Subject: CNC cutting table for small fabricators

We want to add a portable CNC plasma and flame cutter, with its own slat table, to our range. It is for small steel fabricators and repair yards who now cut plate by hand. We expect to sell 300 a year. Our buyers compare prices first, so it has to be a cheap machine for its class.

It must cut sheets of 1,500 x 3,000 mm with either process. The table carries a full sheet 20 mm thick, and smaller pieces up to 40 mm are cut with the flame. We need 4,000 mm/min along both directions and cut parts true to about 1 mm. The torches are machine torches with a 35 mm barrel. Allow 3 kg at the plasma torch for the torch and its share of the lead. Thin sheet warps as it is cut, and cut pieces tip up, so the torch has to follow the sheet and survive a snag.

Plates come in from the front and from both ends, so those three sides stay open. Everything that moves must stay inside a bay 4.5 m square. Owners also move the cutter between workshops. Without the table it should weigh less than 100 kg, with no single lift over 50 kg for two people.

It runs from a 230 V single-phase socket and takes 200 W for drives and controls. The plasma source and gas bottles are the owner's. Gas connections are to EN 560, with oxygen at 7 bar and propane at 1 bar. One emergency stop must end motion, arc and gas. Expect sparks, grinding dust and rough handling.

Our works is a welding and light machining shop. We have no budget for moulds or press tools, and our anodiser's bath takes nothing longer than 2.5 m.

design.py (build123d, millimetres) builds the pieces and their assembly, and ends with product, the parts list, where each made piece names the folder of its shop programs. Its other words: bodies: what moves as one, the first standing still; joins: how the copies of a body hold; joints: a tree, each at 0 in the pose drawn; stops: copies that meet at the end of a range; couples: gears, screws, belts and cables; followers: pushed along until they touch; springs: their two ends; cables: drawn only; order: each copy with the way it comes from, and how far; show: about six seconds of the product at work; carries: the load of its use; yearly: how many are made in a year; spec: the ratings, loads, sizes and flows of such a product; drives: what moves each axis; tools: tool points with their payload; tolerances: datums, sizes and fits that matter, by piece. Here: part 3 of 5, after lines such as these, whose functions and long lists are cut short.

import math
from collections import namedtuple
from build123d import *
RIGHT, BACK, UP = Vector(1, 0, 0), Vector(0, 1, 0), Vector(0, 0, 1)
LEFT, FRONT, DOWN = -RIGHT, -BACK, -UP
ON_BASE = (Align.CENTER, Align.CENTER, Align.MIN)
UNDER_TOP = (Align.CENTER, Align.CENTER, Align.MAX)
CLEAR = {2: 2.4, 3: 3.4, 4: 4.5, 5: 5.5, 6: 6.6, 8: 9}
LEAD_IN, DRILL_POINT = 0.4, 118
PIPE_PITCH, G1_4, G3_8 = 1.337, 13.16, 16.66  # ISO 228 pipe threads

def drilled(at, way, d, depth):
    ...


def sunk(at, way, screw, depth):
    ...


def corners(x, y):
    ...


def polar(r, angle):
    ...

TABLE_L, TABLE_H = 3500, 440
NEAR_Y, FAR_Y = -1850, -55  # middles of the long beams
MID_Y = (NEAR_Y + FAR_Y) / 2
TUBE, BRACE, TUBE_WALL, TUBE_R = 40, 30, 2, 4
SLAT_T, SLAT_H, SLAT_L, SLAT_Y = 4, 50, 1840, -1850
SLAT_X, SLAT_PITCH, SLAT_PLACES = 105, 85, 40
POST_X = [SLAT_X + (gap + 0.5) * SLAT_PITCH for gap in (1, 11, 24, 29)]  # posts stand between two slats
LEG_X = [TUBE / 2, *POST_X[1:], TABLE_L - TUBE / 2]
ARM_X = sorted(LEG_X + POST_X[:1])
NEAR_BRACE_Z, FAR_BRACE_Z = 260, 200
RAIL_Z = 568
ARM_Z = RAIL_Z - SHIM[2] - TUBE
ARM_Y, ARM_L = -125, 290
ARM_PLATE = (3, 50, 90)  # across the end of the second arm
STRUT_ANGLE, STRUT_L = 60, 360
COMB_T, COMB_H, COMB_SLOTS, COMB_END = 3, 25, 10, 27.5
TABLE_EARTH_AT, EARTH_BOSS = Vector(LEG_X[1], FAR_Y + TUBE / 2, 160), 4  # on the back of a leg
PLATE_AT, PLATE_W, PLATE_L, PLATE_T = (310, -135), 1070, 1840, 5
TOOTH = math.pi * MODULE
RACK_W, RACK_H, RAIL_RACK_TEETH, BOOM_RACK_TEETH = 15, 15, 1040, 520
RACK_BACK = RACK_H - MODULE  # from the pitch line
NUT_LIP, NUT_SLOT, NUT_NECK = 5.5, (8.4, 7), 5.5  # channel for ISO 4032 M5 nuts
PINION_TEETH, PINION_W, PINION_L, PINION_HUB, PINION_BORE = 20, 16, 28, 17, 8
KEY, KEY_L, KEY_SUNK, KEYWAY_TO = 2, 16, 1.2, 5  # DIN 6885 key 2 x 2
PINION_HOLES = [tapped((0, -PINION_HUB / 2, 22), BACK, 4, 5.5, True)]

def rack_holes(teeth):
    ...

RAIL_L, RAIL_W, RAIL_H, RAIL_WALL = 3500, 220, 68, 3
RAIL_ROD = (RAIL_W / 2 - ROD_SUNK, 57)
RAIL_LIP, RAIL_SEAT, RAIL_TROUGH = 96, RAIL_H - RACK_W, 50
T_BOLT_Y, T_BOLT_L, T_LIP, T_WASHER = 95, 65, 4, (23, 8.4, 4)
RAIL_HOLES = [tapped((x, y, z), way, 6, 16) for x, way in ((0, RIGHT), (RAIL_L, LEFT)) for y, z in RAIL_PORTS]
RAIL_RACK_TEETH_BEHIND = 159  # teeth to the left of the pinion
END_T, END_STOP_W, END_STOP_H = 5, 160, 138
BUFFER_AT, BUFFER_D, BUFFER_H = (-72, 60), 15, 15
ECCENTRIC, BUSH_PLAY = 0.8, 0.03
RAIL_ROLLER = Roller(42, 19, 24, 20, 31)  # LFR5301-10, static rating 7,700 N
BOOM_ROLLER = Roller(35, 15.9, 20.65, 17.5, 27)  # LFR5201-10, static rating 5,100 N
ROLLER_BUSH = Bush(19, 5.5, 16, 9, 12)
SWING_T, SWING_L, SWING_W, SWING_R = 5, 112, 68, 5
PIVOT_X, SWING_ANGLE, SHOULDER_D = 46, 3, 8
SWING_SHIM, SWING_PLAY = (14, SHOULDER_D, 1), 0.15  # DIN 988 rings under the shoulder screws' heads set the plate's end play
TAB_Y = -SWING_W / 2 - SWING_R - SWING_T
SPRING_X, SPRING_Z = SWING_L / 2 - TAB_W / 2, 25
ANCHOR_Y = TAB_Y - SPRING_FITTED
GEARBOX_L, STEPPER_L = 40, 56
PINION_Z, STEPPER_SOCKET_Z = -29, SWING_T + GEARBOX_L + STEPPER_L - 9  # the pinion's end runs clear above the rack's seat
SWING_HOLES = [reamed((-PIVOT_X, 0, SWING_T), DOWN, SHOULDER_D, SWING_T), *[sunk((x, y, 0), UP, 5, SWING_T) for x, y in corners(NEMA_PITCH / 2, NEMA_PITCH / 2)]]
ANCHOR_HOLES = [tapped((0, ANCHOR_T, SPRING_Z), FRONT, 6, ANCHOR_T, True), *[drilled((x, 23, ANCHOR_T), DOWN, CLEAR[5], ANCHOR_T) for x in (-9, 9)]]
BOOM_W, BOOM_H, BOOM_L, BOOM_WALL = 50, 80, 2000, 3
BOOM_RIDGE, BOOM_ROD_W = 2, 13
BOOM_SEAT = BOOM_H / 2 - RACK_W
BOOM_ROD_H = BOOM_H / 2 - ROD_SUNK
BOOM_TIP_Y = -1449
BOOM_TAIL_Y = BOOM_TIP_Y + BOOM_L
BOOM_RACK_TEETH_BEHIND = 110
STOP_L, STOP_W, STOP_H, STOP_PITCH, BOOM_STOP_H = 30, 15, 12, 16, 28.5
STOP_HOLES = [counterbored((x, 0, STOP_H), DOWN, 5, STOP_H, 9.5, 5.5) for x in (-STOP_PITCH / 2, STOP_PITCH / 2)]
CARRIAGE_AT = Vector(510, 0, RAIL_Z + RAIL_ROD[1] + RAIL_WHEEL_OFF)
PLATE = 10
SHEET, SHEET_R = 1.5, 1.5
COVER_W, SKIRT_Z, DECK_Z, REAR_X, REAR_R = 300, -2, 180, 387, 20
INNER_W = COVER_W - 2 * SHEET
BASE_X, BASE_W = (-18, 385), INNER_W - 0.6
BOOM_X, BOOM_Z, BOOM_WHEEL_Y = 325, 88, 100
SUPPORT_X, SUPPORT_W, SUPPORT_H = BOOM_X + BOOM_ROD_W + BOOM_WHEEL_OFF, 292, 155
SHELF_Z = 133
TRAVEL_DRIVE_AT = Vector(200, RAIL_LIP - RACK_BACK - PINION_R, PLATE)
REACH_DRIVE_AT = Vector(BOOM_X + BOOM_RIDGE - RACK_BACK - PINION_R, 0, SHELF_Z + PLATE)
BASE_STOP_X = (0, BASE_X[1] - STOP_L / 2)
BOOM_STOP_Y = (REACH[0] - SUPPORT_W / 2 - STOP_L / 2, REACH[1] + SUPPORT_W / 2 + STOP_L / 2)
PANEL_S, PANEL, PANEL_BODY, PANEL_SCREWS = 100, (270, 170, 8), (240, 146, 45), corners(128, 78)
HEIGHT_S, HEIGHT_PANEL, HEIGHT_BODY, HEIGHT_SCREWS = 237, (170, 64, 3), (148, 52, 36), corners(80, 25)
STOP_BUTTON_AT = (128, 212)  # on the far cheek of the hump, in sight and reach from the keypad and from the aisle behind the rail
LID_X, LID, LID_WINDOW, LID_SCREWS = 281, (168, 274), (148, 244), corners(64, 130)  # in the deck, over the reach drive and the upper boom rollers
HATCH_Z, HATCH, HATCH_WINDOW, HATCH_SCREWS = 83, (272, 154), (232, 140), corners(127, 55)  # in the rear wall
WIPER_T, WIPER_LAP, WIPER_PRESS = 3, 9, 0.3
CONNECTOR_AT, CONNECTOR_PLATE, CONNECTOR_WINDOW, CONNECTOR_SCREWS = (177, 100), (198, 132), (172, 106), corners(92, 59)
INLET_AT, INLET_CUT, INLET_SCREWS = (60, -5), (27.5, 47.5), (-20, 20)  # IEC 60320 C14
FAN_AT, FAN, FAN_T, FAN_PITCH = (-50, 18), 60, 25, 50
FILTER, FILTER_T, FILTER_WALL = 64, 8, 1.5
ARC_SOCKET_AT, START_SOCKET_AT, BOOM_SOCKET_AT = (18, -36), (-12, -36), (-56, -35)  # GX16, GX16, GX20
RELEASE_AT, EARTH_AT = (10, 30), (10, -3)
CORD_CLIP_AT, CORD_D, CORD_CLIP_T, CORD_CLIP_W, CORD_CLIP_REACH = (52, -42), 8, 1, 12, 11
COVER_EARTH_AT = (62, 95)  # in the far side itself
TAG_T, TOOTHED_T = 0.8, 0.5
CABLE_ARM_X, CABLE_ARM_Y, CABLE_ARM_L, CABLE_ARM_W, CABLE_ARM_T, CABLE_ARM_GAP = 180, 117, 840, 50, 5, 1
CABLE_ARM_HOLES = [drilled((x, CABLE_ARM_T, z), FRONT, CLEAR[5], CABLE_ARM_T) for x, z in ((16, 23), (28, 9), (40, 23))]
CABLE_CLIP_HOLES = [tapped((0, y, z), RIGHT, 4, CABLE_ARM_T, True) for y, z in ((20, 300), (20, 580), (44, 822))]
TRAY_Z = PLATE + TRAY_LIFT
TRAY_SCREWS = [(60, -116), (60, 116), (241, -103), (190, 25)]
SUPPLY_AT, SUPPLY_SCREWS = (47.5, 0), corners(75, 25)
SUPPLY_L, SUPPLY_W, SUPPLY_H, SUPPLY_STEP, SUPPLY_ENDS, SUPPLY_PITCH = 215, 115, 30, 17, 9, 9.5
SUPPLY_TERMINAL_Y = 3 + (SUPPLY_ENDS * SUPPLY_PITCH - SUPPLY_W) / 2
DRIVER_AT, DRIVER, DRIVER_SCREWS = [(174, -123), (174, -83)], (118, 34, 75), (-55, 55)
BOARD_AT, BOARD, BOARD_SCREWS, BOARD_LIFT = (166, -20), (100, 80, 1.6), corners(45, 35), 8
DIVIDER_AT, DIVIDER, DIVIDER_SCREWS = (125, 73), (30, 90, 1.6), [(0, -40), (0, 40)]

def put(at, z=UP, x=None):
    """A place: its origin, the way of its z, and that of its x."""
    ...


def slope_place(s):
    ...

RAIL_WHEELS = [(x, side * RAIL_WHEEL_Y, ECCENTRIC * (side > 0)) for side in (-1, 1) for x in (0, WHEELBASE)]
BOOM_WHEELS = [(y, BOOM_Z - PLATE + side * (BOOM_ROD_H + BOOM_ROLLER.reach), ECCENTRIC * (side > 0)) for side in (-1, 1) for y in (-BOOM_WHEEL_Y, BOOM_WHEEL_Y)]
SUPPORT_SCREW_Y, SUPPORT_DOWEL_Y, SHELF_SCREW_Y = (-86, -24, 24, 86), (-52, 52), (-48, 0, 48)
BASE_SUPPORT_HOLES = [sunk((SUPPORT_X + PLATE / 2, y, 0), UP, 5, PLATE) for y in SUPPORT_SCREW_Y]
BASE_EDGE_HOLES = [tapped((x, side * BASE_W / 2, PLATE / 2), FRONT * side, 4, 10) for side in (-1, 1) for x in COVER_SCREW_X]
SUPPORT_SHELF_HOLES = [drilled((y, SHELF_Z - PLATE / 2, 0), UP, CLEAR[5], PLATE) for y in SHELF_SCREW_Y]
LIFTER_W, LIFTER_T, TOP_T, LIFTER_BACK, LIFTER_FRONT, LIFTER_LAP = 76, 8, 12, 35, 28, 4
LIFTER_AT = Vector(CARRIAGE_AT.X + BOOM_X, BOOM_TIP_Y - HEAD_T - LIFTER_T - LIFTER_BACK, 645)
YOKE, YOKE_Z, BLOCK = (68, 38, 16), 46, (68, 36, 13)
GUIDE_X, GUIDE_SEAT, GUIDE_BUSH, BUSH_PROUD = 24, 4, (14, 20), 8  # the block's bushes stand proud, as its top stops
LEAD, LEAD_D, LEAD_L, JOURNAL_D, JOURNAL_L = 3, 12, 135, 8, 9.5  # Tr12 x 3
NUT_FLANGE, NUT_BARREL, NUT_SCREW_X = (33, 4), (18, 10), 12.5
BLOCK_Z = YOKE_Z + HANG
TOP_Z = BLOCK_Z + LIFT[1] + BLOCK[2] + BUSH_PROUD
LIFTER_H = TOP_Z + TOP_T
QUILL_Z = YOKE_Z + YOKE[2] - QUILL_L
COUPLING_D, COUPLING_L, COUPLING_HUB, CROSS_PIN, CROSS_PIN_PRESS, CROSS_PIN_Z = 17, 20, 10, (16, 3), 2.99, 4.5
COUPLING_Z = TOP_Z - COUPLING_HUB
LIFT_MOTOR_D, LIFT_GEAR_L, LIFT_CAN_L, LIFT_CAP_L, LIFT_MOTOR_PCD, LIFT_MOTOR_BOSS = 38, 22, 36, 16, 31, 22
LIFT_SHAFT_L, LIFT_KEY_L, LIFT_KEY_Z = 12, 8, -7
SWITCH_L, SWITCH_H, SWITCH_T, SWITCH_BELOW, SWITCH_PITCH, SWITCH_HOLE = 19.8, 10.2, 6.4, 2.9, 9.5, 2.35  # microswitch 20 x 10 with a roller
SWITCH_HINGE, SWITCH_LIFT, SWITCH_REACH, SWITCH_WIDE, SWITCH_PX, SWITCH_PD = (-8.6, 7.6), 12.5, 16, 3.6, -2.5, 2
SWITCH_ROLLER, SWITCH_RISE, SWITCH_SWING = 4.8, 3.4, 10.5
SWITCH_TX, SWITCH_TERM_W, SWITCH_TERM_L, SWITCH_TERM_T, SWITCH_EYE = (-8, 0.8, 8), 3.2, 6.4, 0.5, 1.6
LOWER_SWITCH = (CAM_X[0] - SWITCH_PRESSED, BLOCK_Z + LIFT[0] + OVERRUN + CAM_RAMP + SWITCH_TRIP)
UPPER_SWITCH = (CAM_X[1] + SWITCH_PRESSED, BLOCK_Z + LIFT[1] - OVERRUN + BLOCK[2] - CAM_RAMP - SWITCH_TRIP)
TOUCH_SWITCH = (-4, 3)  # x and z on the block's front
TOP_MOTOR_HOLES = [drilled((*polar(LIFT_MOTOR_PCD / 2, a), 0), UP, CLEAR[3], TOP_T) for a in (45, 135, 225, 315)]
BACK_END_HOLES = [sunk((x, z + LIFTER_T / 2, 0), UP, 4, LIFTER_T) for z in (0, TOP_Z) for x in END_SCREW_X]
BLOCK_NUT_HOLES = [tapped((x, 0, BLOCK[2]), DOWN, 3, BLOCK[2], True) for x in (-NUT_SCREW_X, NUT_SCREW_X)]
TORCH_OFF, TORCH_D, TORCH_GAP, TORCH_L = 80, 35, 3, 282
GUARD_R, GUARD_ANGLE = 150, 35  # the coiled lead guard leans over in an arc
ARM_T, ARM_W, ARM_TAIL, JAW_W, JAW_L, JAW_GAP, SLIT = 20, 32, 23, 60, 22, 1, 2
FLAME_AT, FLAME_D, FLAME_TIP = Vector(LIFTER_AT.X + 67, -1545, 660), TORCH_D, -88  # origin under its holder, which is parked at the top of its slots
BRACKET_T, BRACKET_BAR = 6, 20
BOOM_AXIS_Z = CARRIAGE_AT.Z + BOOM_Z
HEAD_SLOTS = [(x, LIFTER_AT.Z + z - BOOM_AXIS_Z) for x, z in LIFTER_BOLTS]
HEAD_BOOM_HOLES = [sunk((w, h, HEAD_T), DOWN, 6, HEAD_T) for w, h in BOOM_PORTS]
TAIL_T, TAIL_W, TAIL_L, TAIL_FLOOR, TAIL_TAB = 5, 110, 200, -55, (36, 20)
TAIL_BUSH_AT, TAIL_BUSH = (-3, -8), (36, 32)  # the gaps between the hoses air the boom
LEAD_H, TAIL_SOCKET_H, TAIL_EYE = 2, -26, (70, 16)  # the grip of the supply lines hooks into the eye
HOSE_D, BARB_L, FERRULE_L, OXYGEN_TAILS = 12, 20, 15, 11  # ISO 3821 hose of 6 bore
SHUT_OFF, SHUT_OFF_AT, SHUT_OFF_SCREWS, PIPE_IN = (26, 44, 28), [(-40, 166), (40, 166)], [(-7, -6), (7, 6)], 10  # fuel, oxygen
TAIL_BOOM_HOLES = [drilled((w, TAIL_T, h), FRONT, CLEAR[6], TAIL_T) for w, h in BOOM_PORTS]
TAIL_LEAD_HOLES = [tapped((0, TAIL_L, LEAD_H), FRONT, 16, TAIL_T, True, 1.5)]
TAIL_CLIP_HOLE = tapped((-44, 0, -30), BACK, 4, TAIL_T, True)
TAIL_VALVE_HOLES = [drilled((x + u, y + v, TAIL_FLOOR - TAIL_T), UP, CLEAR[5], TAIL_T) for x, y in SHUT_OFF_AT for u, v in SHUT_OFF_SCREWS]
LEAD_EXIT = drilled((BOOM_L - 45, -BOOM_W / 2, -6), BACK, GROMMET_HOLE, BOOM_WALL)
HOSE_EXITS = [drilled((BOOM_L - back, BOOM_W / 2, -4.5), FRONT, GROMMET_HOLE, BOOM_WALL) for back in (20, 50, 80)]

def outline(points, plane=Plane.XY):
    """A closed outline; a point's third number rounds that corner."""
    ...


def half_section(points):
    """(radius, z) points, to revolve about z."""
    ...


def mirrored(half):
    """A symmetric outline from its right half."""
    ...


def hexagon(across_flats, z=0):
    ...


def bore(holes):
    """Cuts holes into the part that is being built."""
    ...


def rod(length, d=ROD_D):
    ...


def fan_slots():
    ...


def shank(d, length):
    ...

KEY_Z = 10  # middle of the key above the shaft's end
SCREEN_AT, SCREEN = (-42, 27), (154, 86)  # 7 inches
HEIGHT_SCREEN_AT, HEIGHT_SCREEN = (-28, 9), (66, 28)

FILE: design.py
def make_power_supply():
    """Its base lies on z = 0, with the terminals at +x."""
    edge = SUPPLY_L / 2 - SUPPLY_STEP
    with BuildPart() as supply:
        with Locations((-SUPPLY_STEP / 2, 0, 0)):
            Box(SUPPLY_L - SUPPLY_STEP, SUPPLY_W, SUPPLY_H, align=ON_BASE)
        Box(SUPPLY_L, SUPPLY_W, 1.5, align=ON_BASE)
        with Locations((edge + SUPPLY_STEP / 2 - 1, SUPPLY_TERMINAL_Y, 0)):
            Box(SUPPLY_STEP - 2, SUPPLY_ENDS * SUPPLY_PITCH + 1.5, SUPPLY_H - 13, align=ON_BASE)
            with GridLocations(0, SUPPLY_PITCH, 1, SUPPLY_ENDS + 1):
                Box(SUPPLY_STEP - 2, 1.5, SUPPLY_H - 5, align=ON_BASE)
        with Locations((edge + SUPPLY_STEP / 2, SUPPLY_TERMINAL_Y, SUPPLY_H - 13)), GridLocations(0, SUPPLY_PITCH, 1, SUPPLY_ENDS):
            Cylinder(SUPPLY_PITCH * 0.35, 2.5, align=ON_BASE)  # terminal screws
            with Locations((0, 0, 2.5)):
                Box(SUPPLY_PITCH * 0.6, 1, 1.6, mode=Mode.SUBTRACT)
        with Locations(put((edge, SUPPLY_W / 2 - 5, SUPPLY_H / 2), RIGHT)):
            Cylinder(2.5, 4, align=ON_BASE)  # trims the output voltage
        with Locations((-SUPPLY_STEP / 2, 0, SUPPLY_H)), GridLocations(8, 8, 23, 12):
            Cylinder(2.5, 2, mode=Mode.SUBTRACT)  # vents
        bore([drilled((x, y, 0), UP, 4, 4) for x, y in SUPPLY_SCREWS])
    return supply.part


def make_terminal_cover():
    width = SUPPLY_ENDS * SUPPLY_PITCH + 1.5
    with BuildPart() as cover:
        with Locations((SUPPLY_L / 2, SUPPLY_TERMINAL_Y, SUPPLY_H - 0.5)):
            Box(SUPPLY_STEP - 0.3, width, 1.2, align=(Align.MAX, Align.CENTER, Align.MAX))
            Box(1.2, width, 7, align=(Align.MAX, Align.CENTER, Align.MAX))
    return cover.part


def make_stepper_driver():
    """Stands on its narrow side, with the plugs on top."""
    length, width, height = DRIVER
    with BuildPart() as driver:
        Box(length, width, 2, align=ON_BASE)
        Box(length - 20, width, height, align=ON_BASE)
        with Locations((0, -width / 2, height / 2 + 3)), GridLocations(8, 0, 11, 1):
            Box(5, 16, height, mode=Mode.SUBTRACT)  # fins
        with Locations((0, 5, height)), GridLocations(52, 0, 2, 1):
            Box(32, 12, 9, align=ON_BASE)
        bore([drilled((x, 0, 0), UP, CLEAR[4], 2) for x in DRIVER_SCREWS])
    return driver.part


def make_mains_inlet():
    with BuildPart() as inlet:
        with BuildSketch():
            RectangleRounded(31, 51.5, 2)
            SlotOverall(50, 12)
            with Locations([(x, 0) for x in INLET_SCREWS]):
                Circle(CLEAR[3] / 2, mode=Mode.SUBTRACT)
        extrude(amount=3)
        with BuildSketch():
            RectangleRounded(INLET_CUT[0] - 0.4, INLET_CUT[1] - 0.4, 1)
        extrude(amount=-45)  # with the filter's can
        extrude(outline(mirrored([(12, -22), (12, -11), (7, -6)]), Plane.XY.offset(3)), -17, mode=Mode.SUBTRACT)
        with Locations((-7, -16, -14), (7, -16, -14), (0, -12, -14)):
            Box(2, 4, 14, align=ON_BASE)
        with Locations((0, 0.3, 3)):
            Box(22, 7, 1, align=ON_BASE)  # fuse drawer
    return inlet.part


def make_mains_rocker():
    with BuildPart() as rocker:
        extrude(outline([(-6, 0), (6, 0), (6, 4), (0, 2), (-6, 1.5)], Plane.YZ), 9, both=True)
    return rocker.part


def make_fan_frame():
    with BuildPart() as frame:
        with BuildSketch():
            RectangleRounded(FAN, FAN, 4)
            Circle(28.5, mode=Mode.SUBTRACT)
            with Locations(corners(FAN_PITCH / 2, FAN_PITCH / 2)):
                Circle(4.3 / 2, mode=Mode.SUBTRACT)
        extrude(amount=FAN_T)
        with BuildSketch():
            Circle(15.5)
            with PolarLocations(21, 3):
                Rectangle(16, 3)
        extrude(amount=3)
    return frame.part


def make_fan_rotor():
    with BuildPart() as rotor:
        Cylinder(15.5, FAN_T - 5, align=ON_BASE)
        with PolarLocations(21, 7), Locations(Location((0, 0, 10), (40, 0, 0))):
            Box(12.5, 1, 18)
    return rotor.part


def make_filter_holder():
    """A pocket with a grille, open at the top; the fan's screws go through its back."""
    side, depth = FILTER + 2 * FILTER_WALL, FILTER_T + 2 * FILTER_WALL
    with BuildPart() as holder:
        with BuildSketch():
            RectangleRounded(side, side, FILTER_WALL - 0.5)
        extrude(amount=depth)
        with Locations((0, FILTER_WALL, FILTER_WALL)):
            Box(FILTER, side, FILTER_T, align=ON_BASE, mode=Mode.SUBTRACT)
        with BuildSketch(Plane.XY.offset(depth)):
            add(fan_slots())
            with Locations(corners(FAN_PITCH / 2, FAN_PITCH / 2)):
                Circle(4.25)
        extrude(amount=-FILTER_WALL, mode=Mode.SUBTRACT)
        bore([drilled((0, 0, 0), UP, 57, FILTER_WALL), *[drilled((x, y, 0), UP, CLEAR[4], FILTER_WALL) for x, y in corners(FAN_PITCH / 2, FAN_PITCH / 2)]])
    return holder.part


def make_filter_mat():
    with BuildPart() as mat:
        Box(FILTER, FILTER, FILTER_T, align=ON_BASE)
    return mat.part


def round_socket(d):
    """GX panel socket: its flange lies on z = 0, and the body and solder cups go through the panel."""
    with BuildPart() as socket:
        revolve(half_section([(0, -13), (0.3 * d, -13), (0.3 * d, -8), (d / 2, -8), (d / 2, 0), (d / 2 + 1.5, 0), (d / 2 + 1.5, 2), (d / 2, 2), (d / 2, 7), (d / 2 - 1.2, 7), (d / 2 - 1.2, 1), (0, 1)]), Axis.Z)
    return socket.part


BOOT_L = 28


def make_tail_socket():
    with BuildPart() as socket:
        add(round_socket(20))
        Cylinder(9, BOOT_L, align=UNDER_TOP)  # the boot is moulded over its solder cups and cables
    return socket.part


def round_plug(d):
    """GX cable plug, in the frame of its socket."""
    r = d / 2
    with BuildPart() as plug:
        revolve(half_section([(0, 1.2), (r - 1.3, 1.2), (r - 1.3, 7), (r, 7), (r, 2.5), (r + 1.5, 2.5), (r + 1.5, 10), (r - 0.5, 10), (r - 0.5, 22), (0.35 * d, 27), (0.35 * d, 32), (0, 32)]), Axis.Z)
    return plug.part


def make_release_switch():
    with BuildPart() as switch:
        with Locations((0, 0, -SHEET)):
            Box(28, 16, 22, align=UNDER_TOP)
            Cylinder(6, 11, align=ON_BASE)
    return switch.part


def make_release_lever():
    with BuildPart() as lever:
        revolve(half_section([(0, 0), (2, 0), (3, 16, 2), (0, 16)]), Axis.Z)
    return lever.part


def make_stop_button_body():
    with BuildPart() as body:
        revolve(half_section([(0, -20), (11, -20), (11, 0), (14.5, 0), (14.5, 8), (13, 10), (0, 10)]), Axis.Z)
        Box(14, 16, 46, align=UNDER_TOP)  # contact block
    return body.part


def make_stop_button_head():
    with BuildPart() as head:
        revolve(half_section([(0, 0), (9, 0), (9, 8), (20, 9), (20, 17, 4), (0, 20)]), Axis.Z)
    return head.part


def make_lift_gearbox():
    """Its face lies on z = 0 and the shaft points down."""
    with BuildPart() as gearbox:
        Cylinder(LIFT_MOTOR_D / 2, LIFT_GEAR_L, align=ON_BASE)
        chamfer(gearbox.edges().filter_by(GeomType.CIRCLE), 0.4)
        Cylinder(LIFT_MOTOR_BOSS / 2 - 0.03, 1, align=UNDER_TOP)
        bore([drilled((0, 0, -1), UP, 8.1, 11), *[drilled(h.at, UP, 3, 7) for h in TOP_MOTOR_HOLES]])
    return gearbox.part


def make_lift_motor_can():
    return rod(LIFT_CAN_L, LIFT_MOTOR_D)


def make_lift_motor_cap():
    with BuildPart() as cap:
        revolve(half_section([(0, 0), (LIFT_MOTOR_D / 2 + 1, 0), (LIFT_MOTOR_D / 2 + 1, LIFT_CAP_L, 3), (0, LIFT_CAP_L)]), Axis.Z)
    return cap.part


def make_lift_shaft():
    """z = 0 at the gearbox's face."""
    with BuildPart() as shaft:
        with Locations((0, 0, -LIFT_SHAFT_L)):
            Cylinder(JOURNAL_D / 2 - 0.015, LIFT_SHAFT_L + 10, align=ON_BASE)
        chamfer(shaft.edges().group_by(Axis.Z)[0], LEAD_IN)
        with BuildSketch(Plane.YZ.offset(JOURNAL_D / 2 - KEY_SUNK)):
            with Locations((0, LIFT_KEY_Z)):
                SlotOverall(LIFT_KEY_L + 0.1, KEY, rotation=90)
        extrude(amount=KEY, mode=Mode.SUBTRACT)
    return shaft.part


def make_lead_screw():
    """z = 0 at the end of its journal; the thread is drawn at its major diameter."""
    r = JOURNAL_D / 2 - 0.01
    with BuildPart() as screw:
        revolve(half_section([*shank(LEAD_D, LEAD_L), (LEAD_D / 2, -JOURNAL_L), (r, -JOURNAL_L), (r, -LEAD_IN), (r - LEAD_IN, 0), (0, 0)]), Axis.Z)
        bore([drilled((0, -JOURNAL_D / 2, CROSS_PIN_Z - JOURNAL_L), BACK, CROSS_PIN[1] + 0.02, JOURNAL_D)])
    return screw.part


NUT_HOLES = [sunk((h.at.X, 0, -NUT_FLANGE[1]), UP, 3, NUT_FLANGE[1]) for h in BLOCK_NUT_HOLES]


def make_lead_nut():
    """z = 0 on its flange, on which the block stands."""
    inside, flange, barrel = LEAD_D / 2 + 0.05, NUT_FLANGE[0] / 2, NUT_BARREL[0] / 2 - 0.03
    with BuildPart() as nut:
        revolve(half_section([(inside, -NUT_FLANGE[1]), (flange, -NUT_FLANGE[1]), (flange, 0), (barrel, 0), (barrel, NUT_BARREL[1] - 0.5), (barrel - 0.5, NUT_BARREL[1]), (inside, NUT_BARREL[1])]), Axis.Z)
        bore(NUT_HOLES)
    return nut.part


def make_switch_case():
    """A broad side lies on z = 0, the lever at +y and the terminals at -y."""
    top = SWITCH_H - SWITCH_BELOW
    with BuildPart() as case:
        with Locations((0, top - SWITCH_H / 2, SWITCH_T / 2)):
            Box(SWITCH_L, SWITCH_H, SWITCH_T)
        chamfer(case.edges().filter_by(Axis.Z), 0.4)
        bore([drilled((x, 0, 0), UP, SWITCH_HOLE, SWITCH_T) for x in (-SWITCH_PITCH / 2, SWITCH_PITCH / 2)])
        with Locations((SWITCH_PX, top - 1.4, SWITCH_T / 2)):
            Box(SWITCH_PD + 0.9, 2.8, SWITCH_PD + 0.1, mode=Mode.SUBTRACT)  # the plunger's guide
        with Locations((*SWITCH_HINGE, SWITCH_T / 2)):
            Cylinder(0.65, SWITCH_WIDE + 0.2, mode=Mode.SUBTRACT)  # groove for the lever's hinge
        with BuildSketch(Plane.XY.offset(SWITCH_T - 1.2)):
            with Locations((0, top - SWITCH_H / 2)):
                Rectangle(SWITCH_L, SWITCH_H)
                Rectangle(SWITCH_L - 0.4, SWITCH_H - 0.4, mode=Mode.SUBTRACT)
        extrude(amount=0.15, mode=Mode.SUBTRACT)  # joint of case and cover
    return case.part


def make_switch_lever():
    under = (SWITCH_PX - SWITCH_HINGE[0]) * math.tan(math.radians(SWITCH_LIFT)) + SWITCH_HINGE[1]
    foot = SWITCH_H - SWITCH_BELOW - 1
    with BuildPart() as lever:
        with Locations(Location((*SWITCH_HINGE, SWITCH_T / 2), (0, 0, SWITCH_LIFT))):
            Cylinder(0.6, SWITCH_WIDE)  # rolled end, the hinge
            with Locations((SWITCH_REACH / 2, 0, 0)):
                Box(SWITCH_REACH, 0.3, SWITCH_WIDE)
            with Locations([(SWITCH_REACH, SWITCH_RISE / 2 + 0.3, side * (SWITCH_WIDE / 2 - 0.15)) for side in (-1, 1)]):
                Box(2, SWITCH_RISE + 0.9, 0.3)  # ears
            with Locations((SWITCH_REACH, SWITCH_RISE, 0)):
                Cylinder(SWITCH_ROLLER / 2, SWITCH_WIDE - 0.6)
                Cylinder(0.6, SWITCH_WIDE + 0.4)
        with Locations(Location((SWITCH_PX, (under - 0.1 + foot) / 2, SWITCH_T / 2), (90, 0, 0))):
            Cylinder(SWITCH_PD / 2, under - 0.1 - foot)  # the plunger, which follows the lever
    return lever.part


def make_switch_terminals():
    with BuildPart() as tabs:
        with Locations([(x, -SWITCH_BELOW - SWITCH_TERM_L / 2, SWITCH_T / 2) for x in SWITCH_TX]):
            Box(SWITCH_TERM_T, SWITCH_TERM_L, SWITCH_TERM_W)
        with Locations([Location((x, -SWITCH_BELOW - SWITCH_TERM_L + 2.2, SWITCH_T / 2), (0, 90, 0)) for x in SWITCH_TX]):
            Cylinder(SWITCH_EYE / 2, 2, mode=Mode.SUBTRACT)
    return tabs.part


def make_limit_diode():
    """DO-201, in its switch's frame: the leads are bent down onto the common and the normally closed terminal."""
    lead, seat_z, y = 1.3, (SWITCH_T + SWITCH_TERM_W) / 2, -SWITCH_BELOW - 3.5
    with BuildPart() as diode:
        with Locations(put((0, y, seat_z + 3.2), RIGHT)):
            Cylinder(2.65, 9.5)
            Cylinder(lead / 2, SWITCH_TX[2] - SWITCH_TX[0] + lead)
        with Locations([(x, y, seat_z) for x in SWITCH_TX[::2]]):
            Cylinder(lead / 2 - 0.02, 3.2, align=ON_BASE)
    return diode.part


def make_torch_nozzle():
    """The plasma torch's parts all have z = 0 at its tip."""
    with BuildPart() as nozzle:
        revolve(half_section([(0.7, 0), (3, 0), (9, 9), (9, 14), (0.7, 14)]), Axis.Z)
    return nozzle.part

def make_torch_head():
    r = TORCH_D / 2 - 0.02
    with BuildPart() as head:
        revolve(half_section([(0, 14), (11, 14), (14, 20), (14, 34), (r - 1, 36), (r - 1, 52), (r - 2, 52), (r - 2, 54), (r, 54), (r, 120), (0, 120)]), Axis.Z)
    return head.part


def make_torch_barrel():
    with BuildPart() as barrel:
        revolve(half_section([(0, 120), (16, 120), (16, TORCH_L - 2), (14, TORCH_L), (0, TORCH_L)]), Axis.Z)
    return barrel.part


def make_torch_guard():
    """The coiled guard of the torch lead; z = 0 on the barrel's top, and it leans toward -x."""
    about = Axis((-GUARD_R, 0, 0), FRONT)
    with BuildPart() as guard:
        with BuildSketch() as sleeve:
            Circle(10.5)
            Circle(6.5, mode=Mode.SUBTRACT)
        revolve(sleeve.sketch, about, GUARD_ANGLE)
        for k in range(1, 12):
            with Locations(Pos(-GUARD_R, 0, 0) * Rot(0, -k * GUARD_ANGLE / 12, 0) * Pos(GUARD_R, 0, 0)):
                Cylinder(14 - k / 5, 3.5)
                Cylinder(7, 3.5, mode=Mode.SUBTRACT)
    return guard.part


def barb():
    """A tail for 6 mm hose, from z = 0 up, with a collar for its ferrule."""
    with BuildPart() as tail:
        revolve(half_section([(0, 0), (4, 0), (4, 2), (3.2, 2), (3.2, BARB_L - 12), (3.8, BARB_L - 12), (3.2, BARB_L - 6), (3.8, BARB_L - 6), (3, BARB_L), (0, BARB_L)]), Axis.Z)
    return tail.part


def make_hose_clamp():
    r = HOSE_D / 2
    with BuildPart() as ferrule:
        revolve(half_section([(4, 0), (r + 0.7, 0), (r + 0.7, FERRULE_L), (r, FERRULE_L), (r, 1.5), (4, 1.5)]), Axis.Z)
    return ferrule.part


# EN 560 unions seal on a cone, whichever way their nut leaves them turned: G3/8 left-hand for fuel, G1/4 right-hand for oxygen.
Union = namedtuple("Union", "thread flats")
FUEL, OXYGEN = Union(G3_8, 19), Union(G1_4, 17)
UNION_L, UNION_GRIP, UNION_HEX, GAS_BORE, ARRESTOR_L = 11, 9, 7, 4, 32
FLAME_INLETS, FLAME_HEAD_Z, FLAME_HEAD, INLET_TOP = [(-12, -11), (12, 10)], 42, (44, 42, 20), 95
KNOB_Z, VALVE_PORT = 73, (FLAME_HEAD[0] / 2 + UNION_L, -6, 52)


def union_nipple(gas, flats, length):
    """A hexagon with a union's male thread on top; z = 0 at the thread's end."""
    with BuildPart() as nipple:
        Cylinder(gas.thread / 2, UNION_L, align=UNDER_TOP)
        extrude(hexagon(flats, -UNION_L), -length)
    return nipple.part


def union_nut(gas):
    """In the frame of the nipple that it is screwed onto."""
    with BuildPart() as nut:
        extrude(hexagon(gas.flats, -UNION_GRIP), UNION_GRIP + 4)
        Cylinder(gas.thread / 2, UNION_GRIP, align=UNDER_TOP, mode=Mode.SUBTRACT)
        Cylinder(5, 6, align=ON_BASE)
    return nut.part


def make_flame_torch():
    """In the frame of its holder. Fuel and preheat oxygen enter on top, cutting oxygen at the side."""
    stem = INLET_TOP - UNION_L - FLAME_HEAD_Z - FLAME_HEAD[2]
    nipples = [Pos(*at, INLET_TOP) * union_nipple(gas, 17, stem) for at, gas in zip(FLAME_INLETS, (FUEL, OXYGEN))]
    with BuildPart() as torch:
        revolve(half_section([(0, -42), (FLAME_D / 2 - 2, -42), (FLAME_D / 2 - 0.02, -40), (FLAME_D / 2 - 0.02, FLAME_HEAD_Z), (0, FLAME_HEAD_Z)]), Axis.Z)
        extrude(hexagon(24, -42), -14)
        with BuildSketch(Plane.XY.offset(FLAME_HEAD_Z)):
            RectangleRounded(*FLAME_HEAD[:2], 5)
        extrude(amount=FLAME_HEAD[2])
        add(nipples)
        with Locations(put(VALVE_PORT, RIGHT)):
            Cylinder(OXYGEN.thread / 2, UNION_L, align=UNDER_TOP)
    return torch.part


def arrestor(gas):
    """Flame filter and non-return valve, with a union nut below and a hose tail on top."""
    ends = [union_nut(gas), Pos(0, 0, ARRESTOR_L) * barb()]
    with BuildPart() as part:
        revolve(half_section([(0, 6), (9.75, 6, 1), (9.75, ARRESTOR_L, 2), (0, ARRESTOR_L)]), Axis.Z)
        add(ends)
    return part.part


def make_flame_nozzle():
    with BuildPart() as nozzle:
        revolve(half_section([(0.8, FLAME_TIP), (4, FLAME_TIP), (7, FLAME_TIP + 12), (7, -56), (0.8, -56)]), Axis.Z)
    return nozzle.part


def make_flame_knob():
    with BuildPart() as knob:
        revolve(half_section([(0, 0), (4.5, 0), (4.5, 8), (2.5, 8), (2.5, 20), (8, 20), (8, 30, 2), (0, 30)]), Axis.Z)
    return knob.part


VALVE_INLET, VALVE_L, SOLENOID_L = (18, 0, 27), 30, 36


def core_tube():
    """In the frame of its coil."""
    with BuildPart() as tube:
        Cylinder(5, SOLENOID_L, align=ON_BASE)
        extrude(hexagon(14, SOLENOID_L), 6)
        with Locations((0, 8.5, 0)):
            Cylinder(1.5, 2, align=ON_BASE)  # keeps the coil from turning
    return tube.part


def make_valve_body():
    """x = 0 where its union seats on the torch; its inlet points up."""
    ends = [put((0, 0, 0), RIGHT) * union_nut(OXYGEN), put((VALVE_L, 0, 0), RIGHT) * core_tube(), Pos(VALVE_INLET) * union_nipple(OXYGEN, OXYGEN.flats, 5)]
    with BuildPart() as body:
        with Locations((VALVE_INLET[0], 0, 0)):
            Box(2 * (VALVE_L - VALVE_INLET[0]), 22, 22)
        add(ends)
    return body.part


SHUT_OFF_PORTS = [drilled((0, side * SHUT_OFF[1] / 2, SHUT_OFF[2] / 2), FRONT * side, G1_4, PIPE_IN) for side in (-1, 1)]  # Rc1/4: outlet, inlet
SHUT_OFF_FEET = [drilled((*at, 0), UP, 5, 8) for at in SHUT_OFF_SCREWS]


def make_shut_off_valve():
    """Stands on z = 0. It is drawn open, without its plunger"""
    core = Pos(0, 0, SHUT_OFF[2]) * core_tube()
    with BuildPart() as body:
        Box(*SHUT_OFF, align=ON_BASE)
        add(core)
        bore([*SHUT_OFF_PORTS, *SHUT_OFF_FEET, drilled(SHUT_OFF_PORTS[0].at, BACK, GAS_BORE, SHUT_OFF[1])])
    return body.part


def make_valve_coil():
    with BuildPart() as coil:
        with BuildSketch():
            RectangleRounded(28, 30, 7)
        extrude(amount=SOLENOID_L)
        bore([drilled((0, 0, 0), UP, 10, SOLENOID_L), drilled((0, 8.5, 0), UP, 3, 2)])
    return coil.part


Y_BODY = 12


def gas_union(gas):
    """Screws into a shut-off valve, z = 0 on its face; the supply hose's nut takes the other end."""
    top = UNION_HEX + UNION_L
    nipple = Pos(0, 0, top) * union_nipple(gas, gas.flats, UNION_HEX)
    with BuildPart() as union:
        add(nipple)
        Cylinder(G1_4 / 2, PIPE_IN, align=UNDER_TOP)
        with Locations((0, 0, top)):
            CounterSinkHole(GAS_BORE / 2, gas.thread / 2 - 2, counter_sink_angle=45)
    return union.part


def gas_fitting(tails):
    """Screws into a shut-off valve, z = 0 on its face; it has one hose tail or two."""
    forked = len(tails) > 1
    top = UNION_HEX + Y_BODY * forked
    barbs = [Pos(x, 0, top) * barb() for x in tails]
    with BuildPart() as fitting:
        Cylinder(G1_4 / 2, PIPE_IN, align=UNDER_TOP)
        extrude(hexagon(17), UNION_HEX)
        if forked:
            with BuildSketch(Plane.XY.offset(UNION_HEX)):
                SlotCenterToCenter(tails[1] - tails[0], 14)
            extrude(amount=Y_BODY)
        add(barbs)
        fork = top - Y_BODY / 2
        bore([drilled((0, 0, -PIPE_IN), UP, GAS_BORE, PIPE_IN + fork), *[drilled((x, 0, fork), UP, GAS_BORE, Y_BODY / 2 + BARB_L) for x in tails]])
        if forked:
            bore([drilled((tails[0] - 3, 0, fork), RIGHT, GAS_BORE + 1, tails[1] - tails[0] + 6)])
    return fitting.part


# ================================================================ places
def heads(place, holes, proud=0):
    """The places of screws that go into these holes, their heads so far out of the mouth."""
    return [place * put(h.at + h.way * ((h.sink if h.kind == "counterbore" else 0) - proud), -h.way) for h in holes]


def spots(place, points, z=0, way=UP):
    return [place * put((x, y, z), way) for x, y in points]


def along_x(x, y, z):
    return put((x, y, z), RIGHT, BACK)


def along_y(x, y, z):
    return put((x, y, z), BACK, LEFT)


BEAM_Z, CROSS_Y = TABLE_H - TUBE / 2, NEAR_Y + TUBE / 2
STRUT_WAY = Vector(0, *polar(1, STRUT_ANGLE))
STRUT_FOOT_Z = ARM_Z - STRUT_L * STRUT_WAY.Z
PLATE_TOP = TABLE_H + SLAT_H + PLATE_T
RAIL, ARMS = Pos(0, 0, RAIL_Z), Pos(0, 0, ARM_Z)
LEFT_END, RIGHT_END = RAIL * along_x(-END_T, 0, 0), RAIL * along_x(RAIL_L, 0, 0)
CARRIAGE = Pos(CARRIAGE_AT)
SUPPORT = CARRIAGE * along_x(SUPPORT_X, 0, PLATE)
SHELF = CARRIAGE * Pos(REACH_DRIVE_AT.X, 0, SHELF_Z)
DRIVES = [CARRIAGE * put(TRAVEL_DRIVE_AT), CARRIAGE * put(REACH_DRIVE_AT, UP, FRONT)]
ANCHORS = [drive * put((SPRING_X, ANCHOR_Y, 0), UP, LEFT) for drive in DRIVES]
ROLLERS = [CARRIAGE * Pos(x, y, 0) for x, y, _ in RAIL_WHEELS]
WHEELS = [SUPPORT * Pos(x, y, 0) for x, y, _ in BOOM_WHEELS]
ROLLER_FACES, WHEEL_FACES = ([axle * Pos(0, 0, -ROLLER_BUSH.collar - size.width) for axle in axles] for axles, size in ((ROLLERS, RAIL_ROLLER), (WHEELS, BOOM_ROLLER)))
TRAY = CARRIAGE * Pos(0, 0, TRAY_Z)
SUPPLY_PLACE = TRAY * put((*SUPPLY_AT, SHEET), UP, BACK)
BOARD_PLACE, DIVIDER_PLACE = (TRAY * Pos(*at, BOARD_LIFT) for at in (BOARD_AT, DIVIDER_AT))
DRIVER_FEET = [(x + u, y) for x, y in DRIVER_AT for u in DRIVER_SCREWS]
DESK, HUMP = CARRIAGE * slope_place(PANEL_S), CARRIAGE * slope_place(HEIGHT_S)
NEAR_SIDE, FAR_SIDE = CARRIAGE * put((0, -INNER_W / 2, 0), FRONT), CARRIAGE * put((0, COVER_W / 2, 0), FRONT)
CONNECTORS = CARRIAGE * put((CONNECTOR_AT[0], COVER_W / 2, CONNECTOR_AT[1]), BACK, LEFT)
INLET, FAN_PLACE, RELEASE = (CONNECTORS * Pos(*at, SHEET) for at in (INLET_AT, FAN_AT, RELEASE_AT))
HATCH_PLACE = CARRIAGE * along_x(REAR_X, 0, HATCH_Z)
LID_PLACE = CARRIAGE * Pos(LID_X, 0, DECK_Z)
STOP_BUTTON = FAR_SIDE * put((*STOP_BUTTON_AT, 0), DOWN)
EARTHS = [(CONNECTORS * put((*EARTH_AT, 0), DOWN), (BACK, FRONT, RIGHT)), (FAR_SIDE * Pos(*COVER_EARTH_AT, SHEET), (LEFT,))]  # each stud's foot, and how its tags are turned
BOOM = put((LIFTER_AT.X, BOOM_TAIL_Y, BOOM_AXIS_Z), UP, FRONT)
HEAD, TAIL = put((LIFTER_AT.X, BOOM_TIP_Y, BOOM_AXIS_Z), FRONT), Pos(LIFTER_AT.X, BOOM_TAIL_Y, BOOM_AXIS_Z)
TAIL_SOCKET = TAIL * put((0, TAIL_L, TAIL_SOCKET_H), BACK)
CABLE_ARM = CARRIAGE * put((CABLE_ARM_X, CABLE_ARM_Y, 0), BACK)
CABLE_CLIPS = [*[CABLE_ARM * put(h.at, LEFT, band) for h, band in zip(CABLE_CLIP_HOLES, (FRONT, FRONT, UP))], TAIL * put(TAIL_CLIP_HOLE.at, FRONT, LEFT)]
SHUT_OFFS = [TAIL * Pos(*at, TAIL_FLOOR) for at in SHUT_OFF_AT]
GAS_OUTLETS, GAS_INLETS = ([valve * put(port.at, -port.way) for valve in SHUT_OFFS] for port in SHUT_OFF_PORTS)
RAIL_RACK = put((CARRIAGE_AT.X + TRAVEL_DRIVE_AT.X - RAIL_RACK_TEETH_BEHIND * TOOTH, RAIL_LIP - RACK_BACK, RAIL_Z + RAIL_SEAT + RACK_W / 2), FRONT)
BOOM_RACK = put((LIFTER_AT.X + BOOM_RIDGE - RACK_BACK, BOOM_RACK_TEETH_BEHIND * TOOTH, BOOM_AXIS_Z + BOOM_SEAT + RACK_W / 2), LEFT, FRONT)
BASE_STOPS = [CARRIAGE * put((x, BUFFER_AT[0], 0), DOWN) for x in BASE_STOP_X]
BOOM_STOPS = [along_x(LIFTER_AT.X + BOOM_W / 2, y, BOOM_AXIS_Z + BOOM_STOP_H) for y in BOOM_STOP_Y]
LIFTER = Pos(LIFTER_AT)
LIFTER_BACK_PLACE = LIFTER * put((0, LIFTER_BACK + LIFTER_T, 0), FRONT)
LIFTER_TOP = LIFTER * Pos(0, 0, TOP_Z)
LIFT_MOTOR = LIFTER * Pos(0, 0, LIFTER_H)
COUPLING = LIFTER * Pos(0, 0, COUPLING_Z)
BLOCK_PLACE, YOKE_PLACE = LIFTER * Pos(0, 0, BLOCK_Z), LIFTER * Pos(0, 0, YOKE_Z)
SWITCHES = [*[LIFTER * put((x, LIFTER_BACK, z), FRONT, way) for (x, z), way in ((LOWER_SWITCH, DOWN), (UPPER_SWITCH, UP))],
            BLOCK_PLACE * put((TOUCH_SWITCH[0], -BLOCK[1] / 2, TOUCH_SWITCH[1]), FRONT)]
TORCH_ARM = LIFTER * put((0, 0, QUILL_Z), UP, LEFT)
JAW = TORCH_ARM * Pos(TORCH_OFF, 0, 0)
TORCH = Pos(LIFTER_AT.X - TORCH_OFF, LIFTER_AT.Y, PLATE_TOP + TORCH_GAP)
BRACKET = LIFTER * put((0, JAW_W / 2 + BRACKET_T, QUILL_Z), FRONT)
FLAME = Pos(FLAME_AT)
VALVE = FLAME * Pos(VALVE_PORT)
ARRESTORS = [*spots(FLAME, FLAME_INLETS, INLET_TOP), VALVE * Pos(VALVE_INLET)]  # fuel, preheat oxygen, cutting oxygen
T_BOLTS = [(x, y) for x in ARM_X for y in (-T_BOLT_Y, T_BOLT_Y)]
EARTHED_BOLT = (TABLE_EARTH_AT.X, T_BOLT_Y)  # has a lug under its washer
TABLE_EARTH = put(TABLE_EARTH_AT, BACK)


def rack_nuts(rack, teeth):
    return [rack * put(h.at + h.way * (RACK_W + NUT_LIP), h.way) for h in rack_holes(teeth)]


def on_each(places, place):
    return [each * place for each in places]


AT = {
    # table
    "Leg": [Pos(x, y, 0) for y in (NEAR_Y, FAR_Y) for x in LEG_X],
    "Long beam": [along_x(0, y, BEAM_Z) for y in (NEAR_Y, FAR_Y)],
    "Middle beam": [along_x(TUBE, MID_Y, BEAM_Z)],
    "Cross beam": [along_y(x, CROSS_Y, BEAM_Z) for x in (LEG_X[0], LEG_X[-1])] + [along_y(x, CROSS_Y, BEAM_Z - TUBE) for x in LEG_X[1:-1]],
    "End brace": [along_y(x, CROSS_Y, FAR_BRACE_Z) for x in (LEG_X[0], LEG_X[-1])],
    **{f"Brace {bay}": [along_x(x + TUBE / 2, NEAR_Y, NEAR_BRACE_Z), along_x(x + TUBE / 2, FAR_Y, FAR_BRACE_Z)] for bay, x in zip("ABCD", LEG_X)},
    "Post": [Pos(x, FAR_Y, TABLE_H) for x in ARM_X],
    "Rail arm": [along_y(x, ARM_Y, ARM_Z + TUBE / 2) for x in ARM_X],
    "Arm sleeve": spots(ARMS, T_BOLTS),
    "Arm plate": [along_x(POST_X[0] - TUBE / 2, ARM_Y - ARM_PLATE[0] / 2, ARM_Z + TUBE - ARM_PLATE[1] / 2)],
    "Strut": [put((x, FAR_Y + TUBE / 2, STRUT_FOOT_Z), STRUT_WAY, STRUT_WAY.cross(RIGHT)) for x in LEG_X],
    "Slat comb": [put((SLAT_X + k * SLAT_PITCH, y, TABLE_H), FRONT) for y in (CROSS_Y + COMB_T, MID_Y - TUBE / 2, FAR_Y - TUBE / 2) for k in range(0, SLAT_PLACES, COMB_SLOTS)],
    "Slat": [along_y(SLAT_X + k * SLAT_PITCH, SLAT_Y, TABLE_H + SLAT_H / 2) for k in range(1, SLAT_PLACES)],
    "Work plate": [Pos(*PLATE_AT, TABLE_H + SLAT_H)],
    # rail
    "Rail": [RAIL],
    "Rail rod": [RAIL * along_x(0, side * RAIL_ROD[0], RAIL_ROD[1]) for side in (-1, 1)],
    "Rail rack": [RAIL_RACK],
    "Rail rack screw": heads(RAIL_RACK, rack_holes(RAIL_RACK_TEETH)),
    "Rail rack nut": rack_nuts(RAIL_RACK, RAIL_RACK_TEETH),
    "Rail shim": spots(ARMS, T_BOLTS, TUBE),
    "T-bolt": spots(RAIL, T_BOLTS, T_LIP),
    "T-bolt washer": spots(ARMS, T_BOLTS, 0, DOWN),
    "T-bolt nut": [ARMS * put((*bolt, -T_WASHER[2] - 1.6 * (bolt == EARTHED_BOLT)), DOWN) for bolt in T_BOLTS],
    "Table earth stud": [TABLE_EARTH],
    "Earth lug": [ARMS * put((*EARTHED_BOLT, -T_WASHER[2]), DOWN, FRONT), TABLE_EARTH * put((0, 0, EARTH_BOSS), UP, BACK)],
    "Table earth nut": [TABLE_EARTH * Pos(0, 0, EARTH_BOSS + 1.6)],
    "Left end plate": [LEFT_END],
    "Right end plate": [RIGHT_END],
    "End plate screw": heads(RAIL, RAIL_HOLES, END_T),
    "Buffer": [LEFT_END * Pos(*BUFFER_AT, END_T), RIGHT_END * put((*BUFFER_AT, 0), DOWN)],
    # carriage frame and wheels
    "Base": [CARRIAGE],
    "Boom support": [SUPPORT],
    "Support dowel": [CARRIAGE * Pos(SUPPORT_X + PLATE / 2, y, 2) for y in SUPPORT_DOWEL_Y],
    "Support screw": heads(CARRIAGE, BASE_SUPPORT_HOLES),
    "Motor shelf": [SHELF],
    "Shelf screw": spots(SUPPORT, [(h.at.X, h.at.Y) for h in SUPPORT_SHELF_HOLES], PLATE),
    "Stop block": BASE_STOPS + BOOM_STOPS,
    "Stop screw": [place for block in BASE_STOPS + BOOM_STOPS for place in heads(block, STOP_HOLES)],
    "Roller outer ring": ROLLER_FACES,
    "Roller inner ring": ROLLER_FACES,
    "Boom roller outer ring": WHEEL_FACES,
    "Boom roller inner ring": WHEEL_FACES,
    "Roller stud": ROLLER_FACES + WHEEL_FACES,
    "Roller bush": ROLLERS[:2] + WHEELS[:2],
    "Roller eccentric": on_each(ROLLERS[2:] + WHEELS[2:], Pos(ECCENTRIC, 0, 0)),
    "Roller nut": on_each(ROLLERS + WHEELS, Pos(0, 0, PLATE)),
    # the two drive units
    "Swing plate": DRIVES,
    "Drive gearbox": on_each(DRIVES, Pos(0, 0, SWING_T)),
    "Drive stepper": on_each(DRIVES, Pos(0, 0, SWING_T + GEARBOX_L)),
    "Drive shaft": on_each(DRIVES, Pos(0, 0, PINION_Z)),
    "Gearbox screw": [place for drive in DRIVES for place in heads(drive, SWING_HOLES[1:])],
    "Pinion": on_each(DRIVES, Pos(0, 0, PINION_Z)),
    "Pinion key": on_each(DRIVES, Pos(0, 0, PINION_Z + KEY_Z)),
    "Pinion set screw": on_each(DRIVES, put((0, 0.01 - PINION_BORE / 2 - 4, PINION_Z + PINION_HOLES[0].at.Z), FRONT)),
    "Shoulder screw": [drive * Pos(x, 0, 0) for drive in DRIVES for x in (-PIVOT_X, PIVOT_X)],
    "Swing shim": [drive * Pos(x, 0, SWING_T + SWING_PLAY) for drive in DRIVES for x in (-PIVOT_X, PIVOT_X)],
    "Spring anchor": ANCHORS,
    "Anchor screw": [place for anchor in ANCHORS for place in heads(anchor, ANCHOR_HOLES[1:])],
    "Mesh nut": on_each(DRIVES, put((SPRING_X, TAB_Y + SWING_T, SPRING_Z), BACK)),
    "Mesh bolt": [place for anchor in ANCHORS for place in heads(anchor, ANCHOR_HOLES[:1])],
    "Mesh spring": on_each(DRIVES, put((SPRING_X, ANCHOR_Y, SPRING_Z), BACK)),
    # electronics tray
    "Tray": [TRAY],
    "Tray standoff": spots(CARRIAGE, TRAY_SCREWS, PLATE),
    "Tray screw": spots(TRAY, TRAY_SCREWS, SHEET),
    "Power supply": [SUPPLY_PLACE],
    "Terminal cover": [SUPPLY_PLACE],
    "Supply screw": spots(SUPPLY_PLACE, SUPPLY_SCREWS, -SHEET, DOWN),
    "Stepper driver": spots(TRAY, DRIVER_AT, SHEET),
    "Driver nut": spots(TRAY, DRIVER_FEET, 0, DOWN),
    "Driver screw": spots(TRAY, DRIVER_FEET, SHEET + 2),
    "Board standoff": spots(BOARD_PLACE, BOARD_SCREWS, -BOARD_LIFT) + spots(DIVIDER_PLACE, DIVIDER_SCREWS, -BOARD_LIFT),
    "Relay board": [BOARD_PLACE],
    "Divider board": [DIVIDER_PLACE],
    "Board screw": spots(BOARD_PLACE, BOARD_SCREWS, BOARD[2]) + spots(DIVIDER_PLACE, DIVIDER_SCREWS, DIVIDER[2]),
    # cover
    "Cover front": [CARRIAGE],
    "Cover deck": [CARRIAGE],
    "Near side": [NEAR_SIDE],
    "Far side": [FAR_SIDE],
    "Hump side": [NEAR_SIDE],
    "Button side": [FAR_SIDE],
    "Motor cap": [CARRIAGE * Pos(REACH_DRIVE_AT.X, 0, DECK_Z + SHEET)],
    "Lid": [LID_PLACE],
    "Lid nut": spots(LID_PLACE, LID_SCREWS, -SHEET, DOWN),
    "Lid screw": spots(LID_PLACE, LID_SCREWS, SHEET + TOOTHED_T),
    "Hatch": [HATCH_PLACE],
    "Hatch nut": spots(HATCH_PLACE, HATCH_SCREWS, -SHEET, DOWN),
    "Hatch screw": spots(HATCH_PLACE, HATCH_SCREWS, SHEET + TOOTHED_T),
    "Contact washer": spots(LID_PLACE, LID_SCREWS, SHEET) + spots(HATCH_PLACE, HATCH_SCREWS, SHEET),
    "Wiper": [CARRIAGE * put((BOOM_X, y, BOOM_Z), FRONT) for y in (WIPER_T - INNER_W / 2, INNER_W / 2)],
    "Cover screw": heads(CARRIAGE, BASE_EDGE_HOLES, (COVER_W - BASE_W) / 2),
    "Controller": [DESK],
    "Controller keypad": [DESK * Pos(0, 0, PANEL[2])],
    "Controller screen": [DESK * Pos(*SCREEN_AT, PANEL[2])],
    "Controller nut": spots(DESK, PANEL_SCREWS, -SHEET, DOWN),
    "Controller screw": spots(DESK, PANEL_SCREWS, PANEL[2]),
    "Height controller": [HUMP],
    "Height keypad": [HUMP * Pos(0, 0, HEIGHT_PANEL[2])],
    "Height screen": [HUMP * Pos(*HEIGHT_SCREEN_AT, HEIGHT_PANEL[2])],
    "Height controller nut": spots(HUMP, HEIGHT_SCREWS, -SHEET, DOWN),
    "Height controller screw": spots(HUMP, HEIGHT_SCREWS, HEIGHT_PANEL[2]),
    "Stop button": [STOP_BUTTON],
    "Stop button head": [STOP_BUTTON * Pos(0, 0, 10)],
    "Stop button nut": [STOP_BUTTON * put((0, 0, -SHEET), DOWN)],
    # connector plate
    "Connector plate": [CONNECTORS],
    "Connector plate nut": spots(CONNECTORS, CONNECTOR_SCREWS, -SHEET, DOWN),
    "Connector plate screw": spots(CONNECTORS, CONNECTOR_SCREWS, SHEET),
    "Mains inlet": [INLET],
    "Mains rocker": [INLET * Pos(0, 14, 3)],
    "Inlet screw": spots(INLET, [(x, 0) for x in INLET_SCREWS], 3),
    "Inlet nut": spots(INLET, [(x, 0) for x in INLET_SCREWS], -SHEET, DOWN),
    "Cord clip": spots(CONNECTORS, [CORD_CLIP_AT], SHEET),
    "Cord clip nut": spots(CONNECTORS, [CORD_CLIP_AT], 0, DOWN),
    "Cord clip screw": spots(CONNECTORS, [CORD_CLIP_AT], SHEET + 2 * CORD_CLIP_T),
    "Fan frame": [FAN_PLACE * Pos(0, 0, -SHEET - FAN_T)],
    "Fan rotor": [FAN_PLACE * Pos(0, 0, 3 - SHEET - FAN_T)],
    "Filter holder": [FAN_PLACE],
    "Filter mat": [FAN_PLACE * Pos(0, 0, FILTER_WALL)],
    "Fan screw": spots(FAN_PLACE, corners(FAN_PITCH / 2, FAN_PITCH / 2), FILTER_WALL),
    "Fan nut": spots(FAN_PLACE, corners(FAN_PITCH / 2, FAN_PITCH / 2), -SHEET - FAN_T, DOWN),
    "Arc voltage socket": spots(CONNECTORS, [ARC_SOCKET_AT], SHEET),
    "Arc start socket": spots(CONNECTORS, [START_SOCKET_AT], SHEET),
    "Socket nut": spots(CONNECTORS, [ARC_SOCKET_AT, START_SOCKET_AT], 0, DOWN),
    "Boom socket": spots(CONNECTORS, [BOOM_SOCKET_AT], SHEET),
    "Boom socket nut": [*spots(CONNECTORS, [BOOM_SOCKET_AT], 0, DOWN), TAIL_SOCKET * put((0, 0, -TAIL_T), DOWN)],
    "Boom plug": [*spots(CONNECTORS, [BOOM_SOCKET_AT], SHEET), TAIL_SOCKET],
    "Release switch": [RELEASE],
    "Release lever": [RELEASE * Pos(0, 0, 11 - SHEET)],
    "Release switch nut": [RELEASE],
    "Earth stud": [foot * Pos(0, 0, -SHEET) for foot, _ in EARTHS],
    "Earth tag": [foot * put((0, 0, TAG_T * k), UP, x) for foot, tags in EARTHS for k, x in enumerate(tags)],
    "Earth washer": [foot * Pos(0, 0, TAG_T * len(tags)) for foot, tags in EARTHS],
    "Earth nut": [foot * Pos(0, 0, TAG_T * len(tags) + TOOTHED_T) for foot, tags in EARTHS],
    # cable arm
    "Cable arm": [CABLE_ARM],
    "Cable arm screw, thread lock": heads(CABLE_ARM, CABLE_ARM_HOLES),
    "Cable clip": CABLE_CLIPS,
    "Cable clip screw, thread lock": on_each(CABLE_CLIPS, Pos(0, 0, 2 * CORD_CLIP_T)),
    # boom
    "Boom": [BOOM],
    "Boom rod": [BOOM * along_x(0, BOOM_ROD_W, side * BOOM_ROD_H) for side in (-1, 1)],
    "Boom rack": [BOOM_RACK],
    "Boom rack screw": heads(BOOM_RACK, rack_holes(BOOM_RACK_TEETH)),
    "Boom rack nut": rack_nuts(BOOM_RACK, BOOM_RACK_TEETH),
    "Grommet": [BOOM * put(h.at, h.way) for h in (LEAD_EXIT, *HOSE_EXITS)],
    "Tail plate": [TAIL],
    "Tail screw": heads(TAIL, TAIL_BOOM_HOLES),
    "Tail bush": [TAIL * put((TAIL_BUSH_AT[0], TAIL_T, TAIL_BUSH_AT[1]), BACK)],
    "Shut-off valve": SHUT_OFFS,
    "Shut-off coil": on_each(SHUT_OFFS, Pos(0, 0, SHUT_OFF[2])),
    "Shut-off screw": heads(TAIL, TAIL_VALVE_HOLES),
    "Fuel union": GAS_INLETS[:1],
    "Oxygen union": GAS_INLETS[1:],
    "Fuel fitting": GAS_OUTLETS[:1],
    "Oxygen fitting": GAS_OUTLETS[1:],
    "Lead coupling": heads(TAIL, TAIL_LEAD_HOLES),
    "Tail socket": [TAIL_SOCKET],
    "Head plate": [HEAD],
    "Head screw": heads(HEAD, HEAD_BOOM_HOLES),
    # lifter
    "Lifter back": [LIFTER_BACK_PLACE],
    "Lifter bolt": spots(HEAD, HEAD_SLOTS, 0, DOWN),
    "Lifter bottom": [LIFTER],
    "Lifter top": [LIFTER_TOP],
    "Lifter plate screw": heads(LIFTER_BACK_PLACE, BACK_END_HOLES),
    "Lifter rod": [LIFTER * Pos(x, 0, LIFTER_T - GUIDE_SEAT) for x in (-GUIDE_X, GUIDE_X)],
    "Tube bush": [LIFTER],
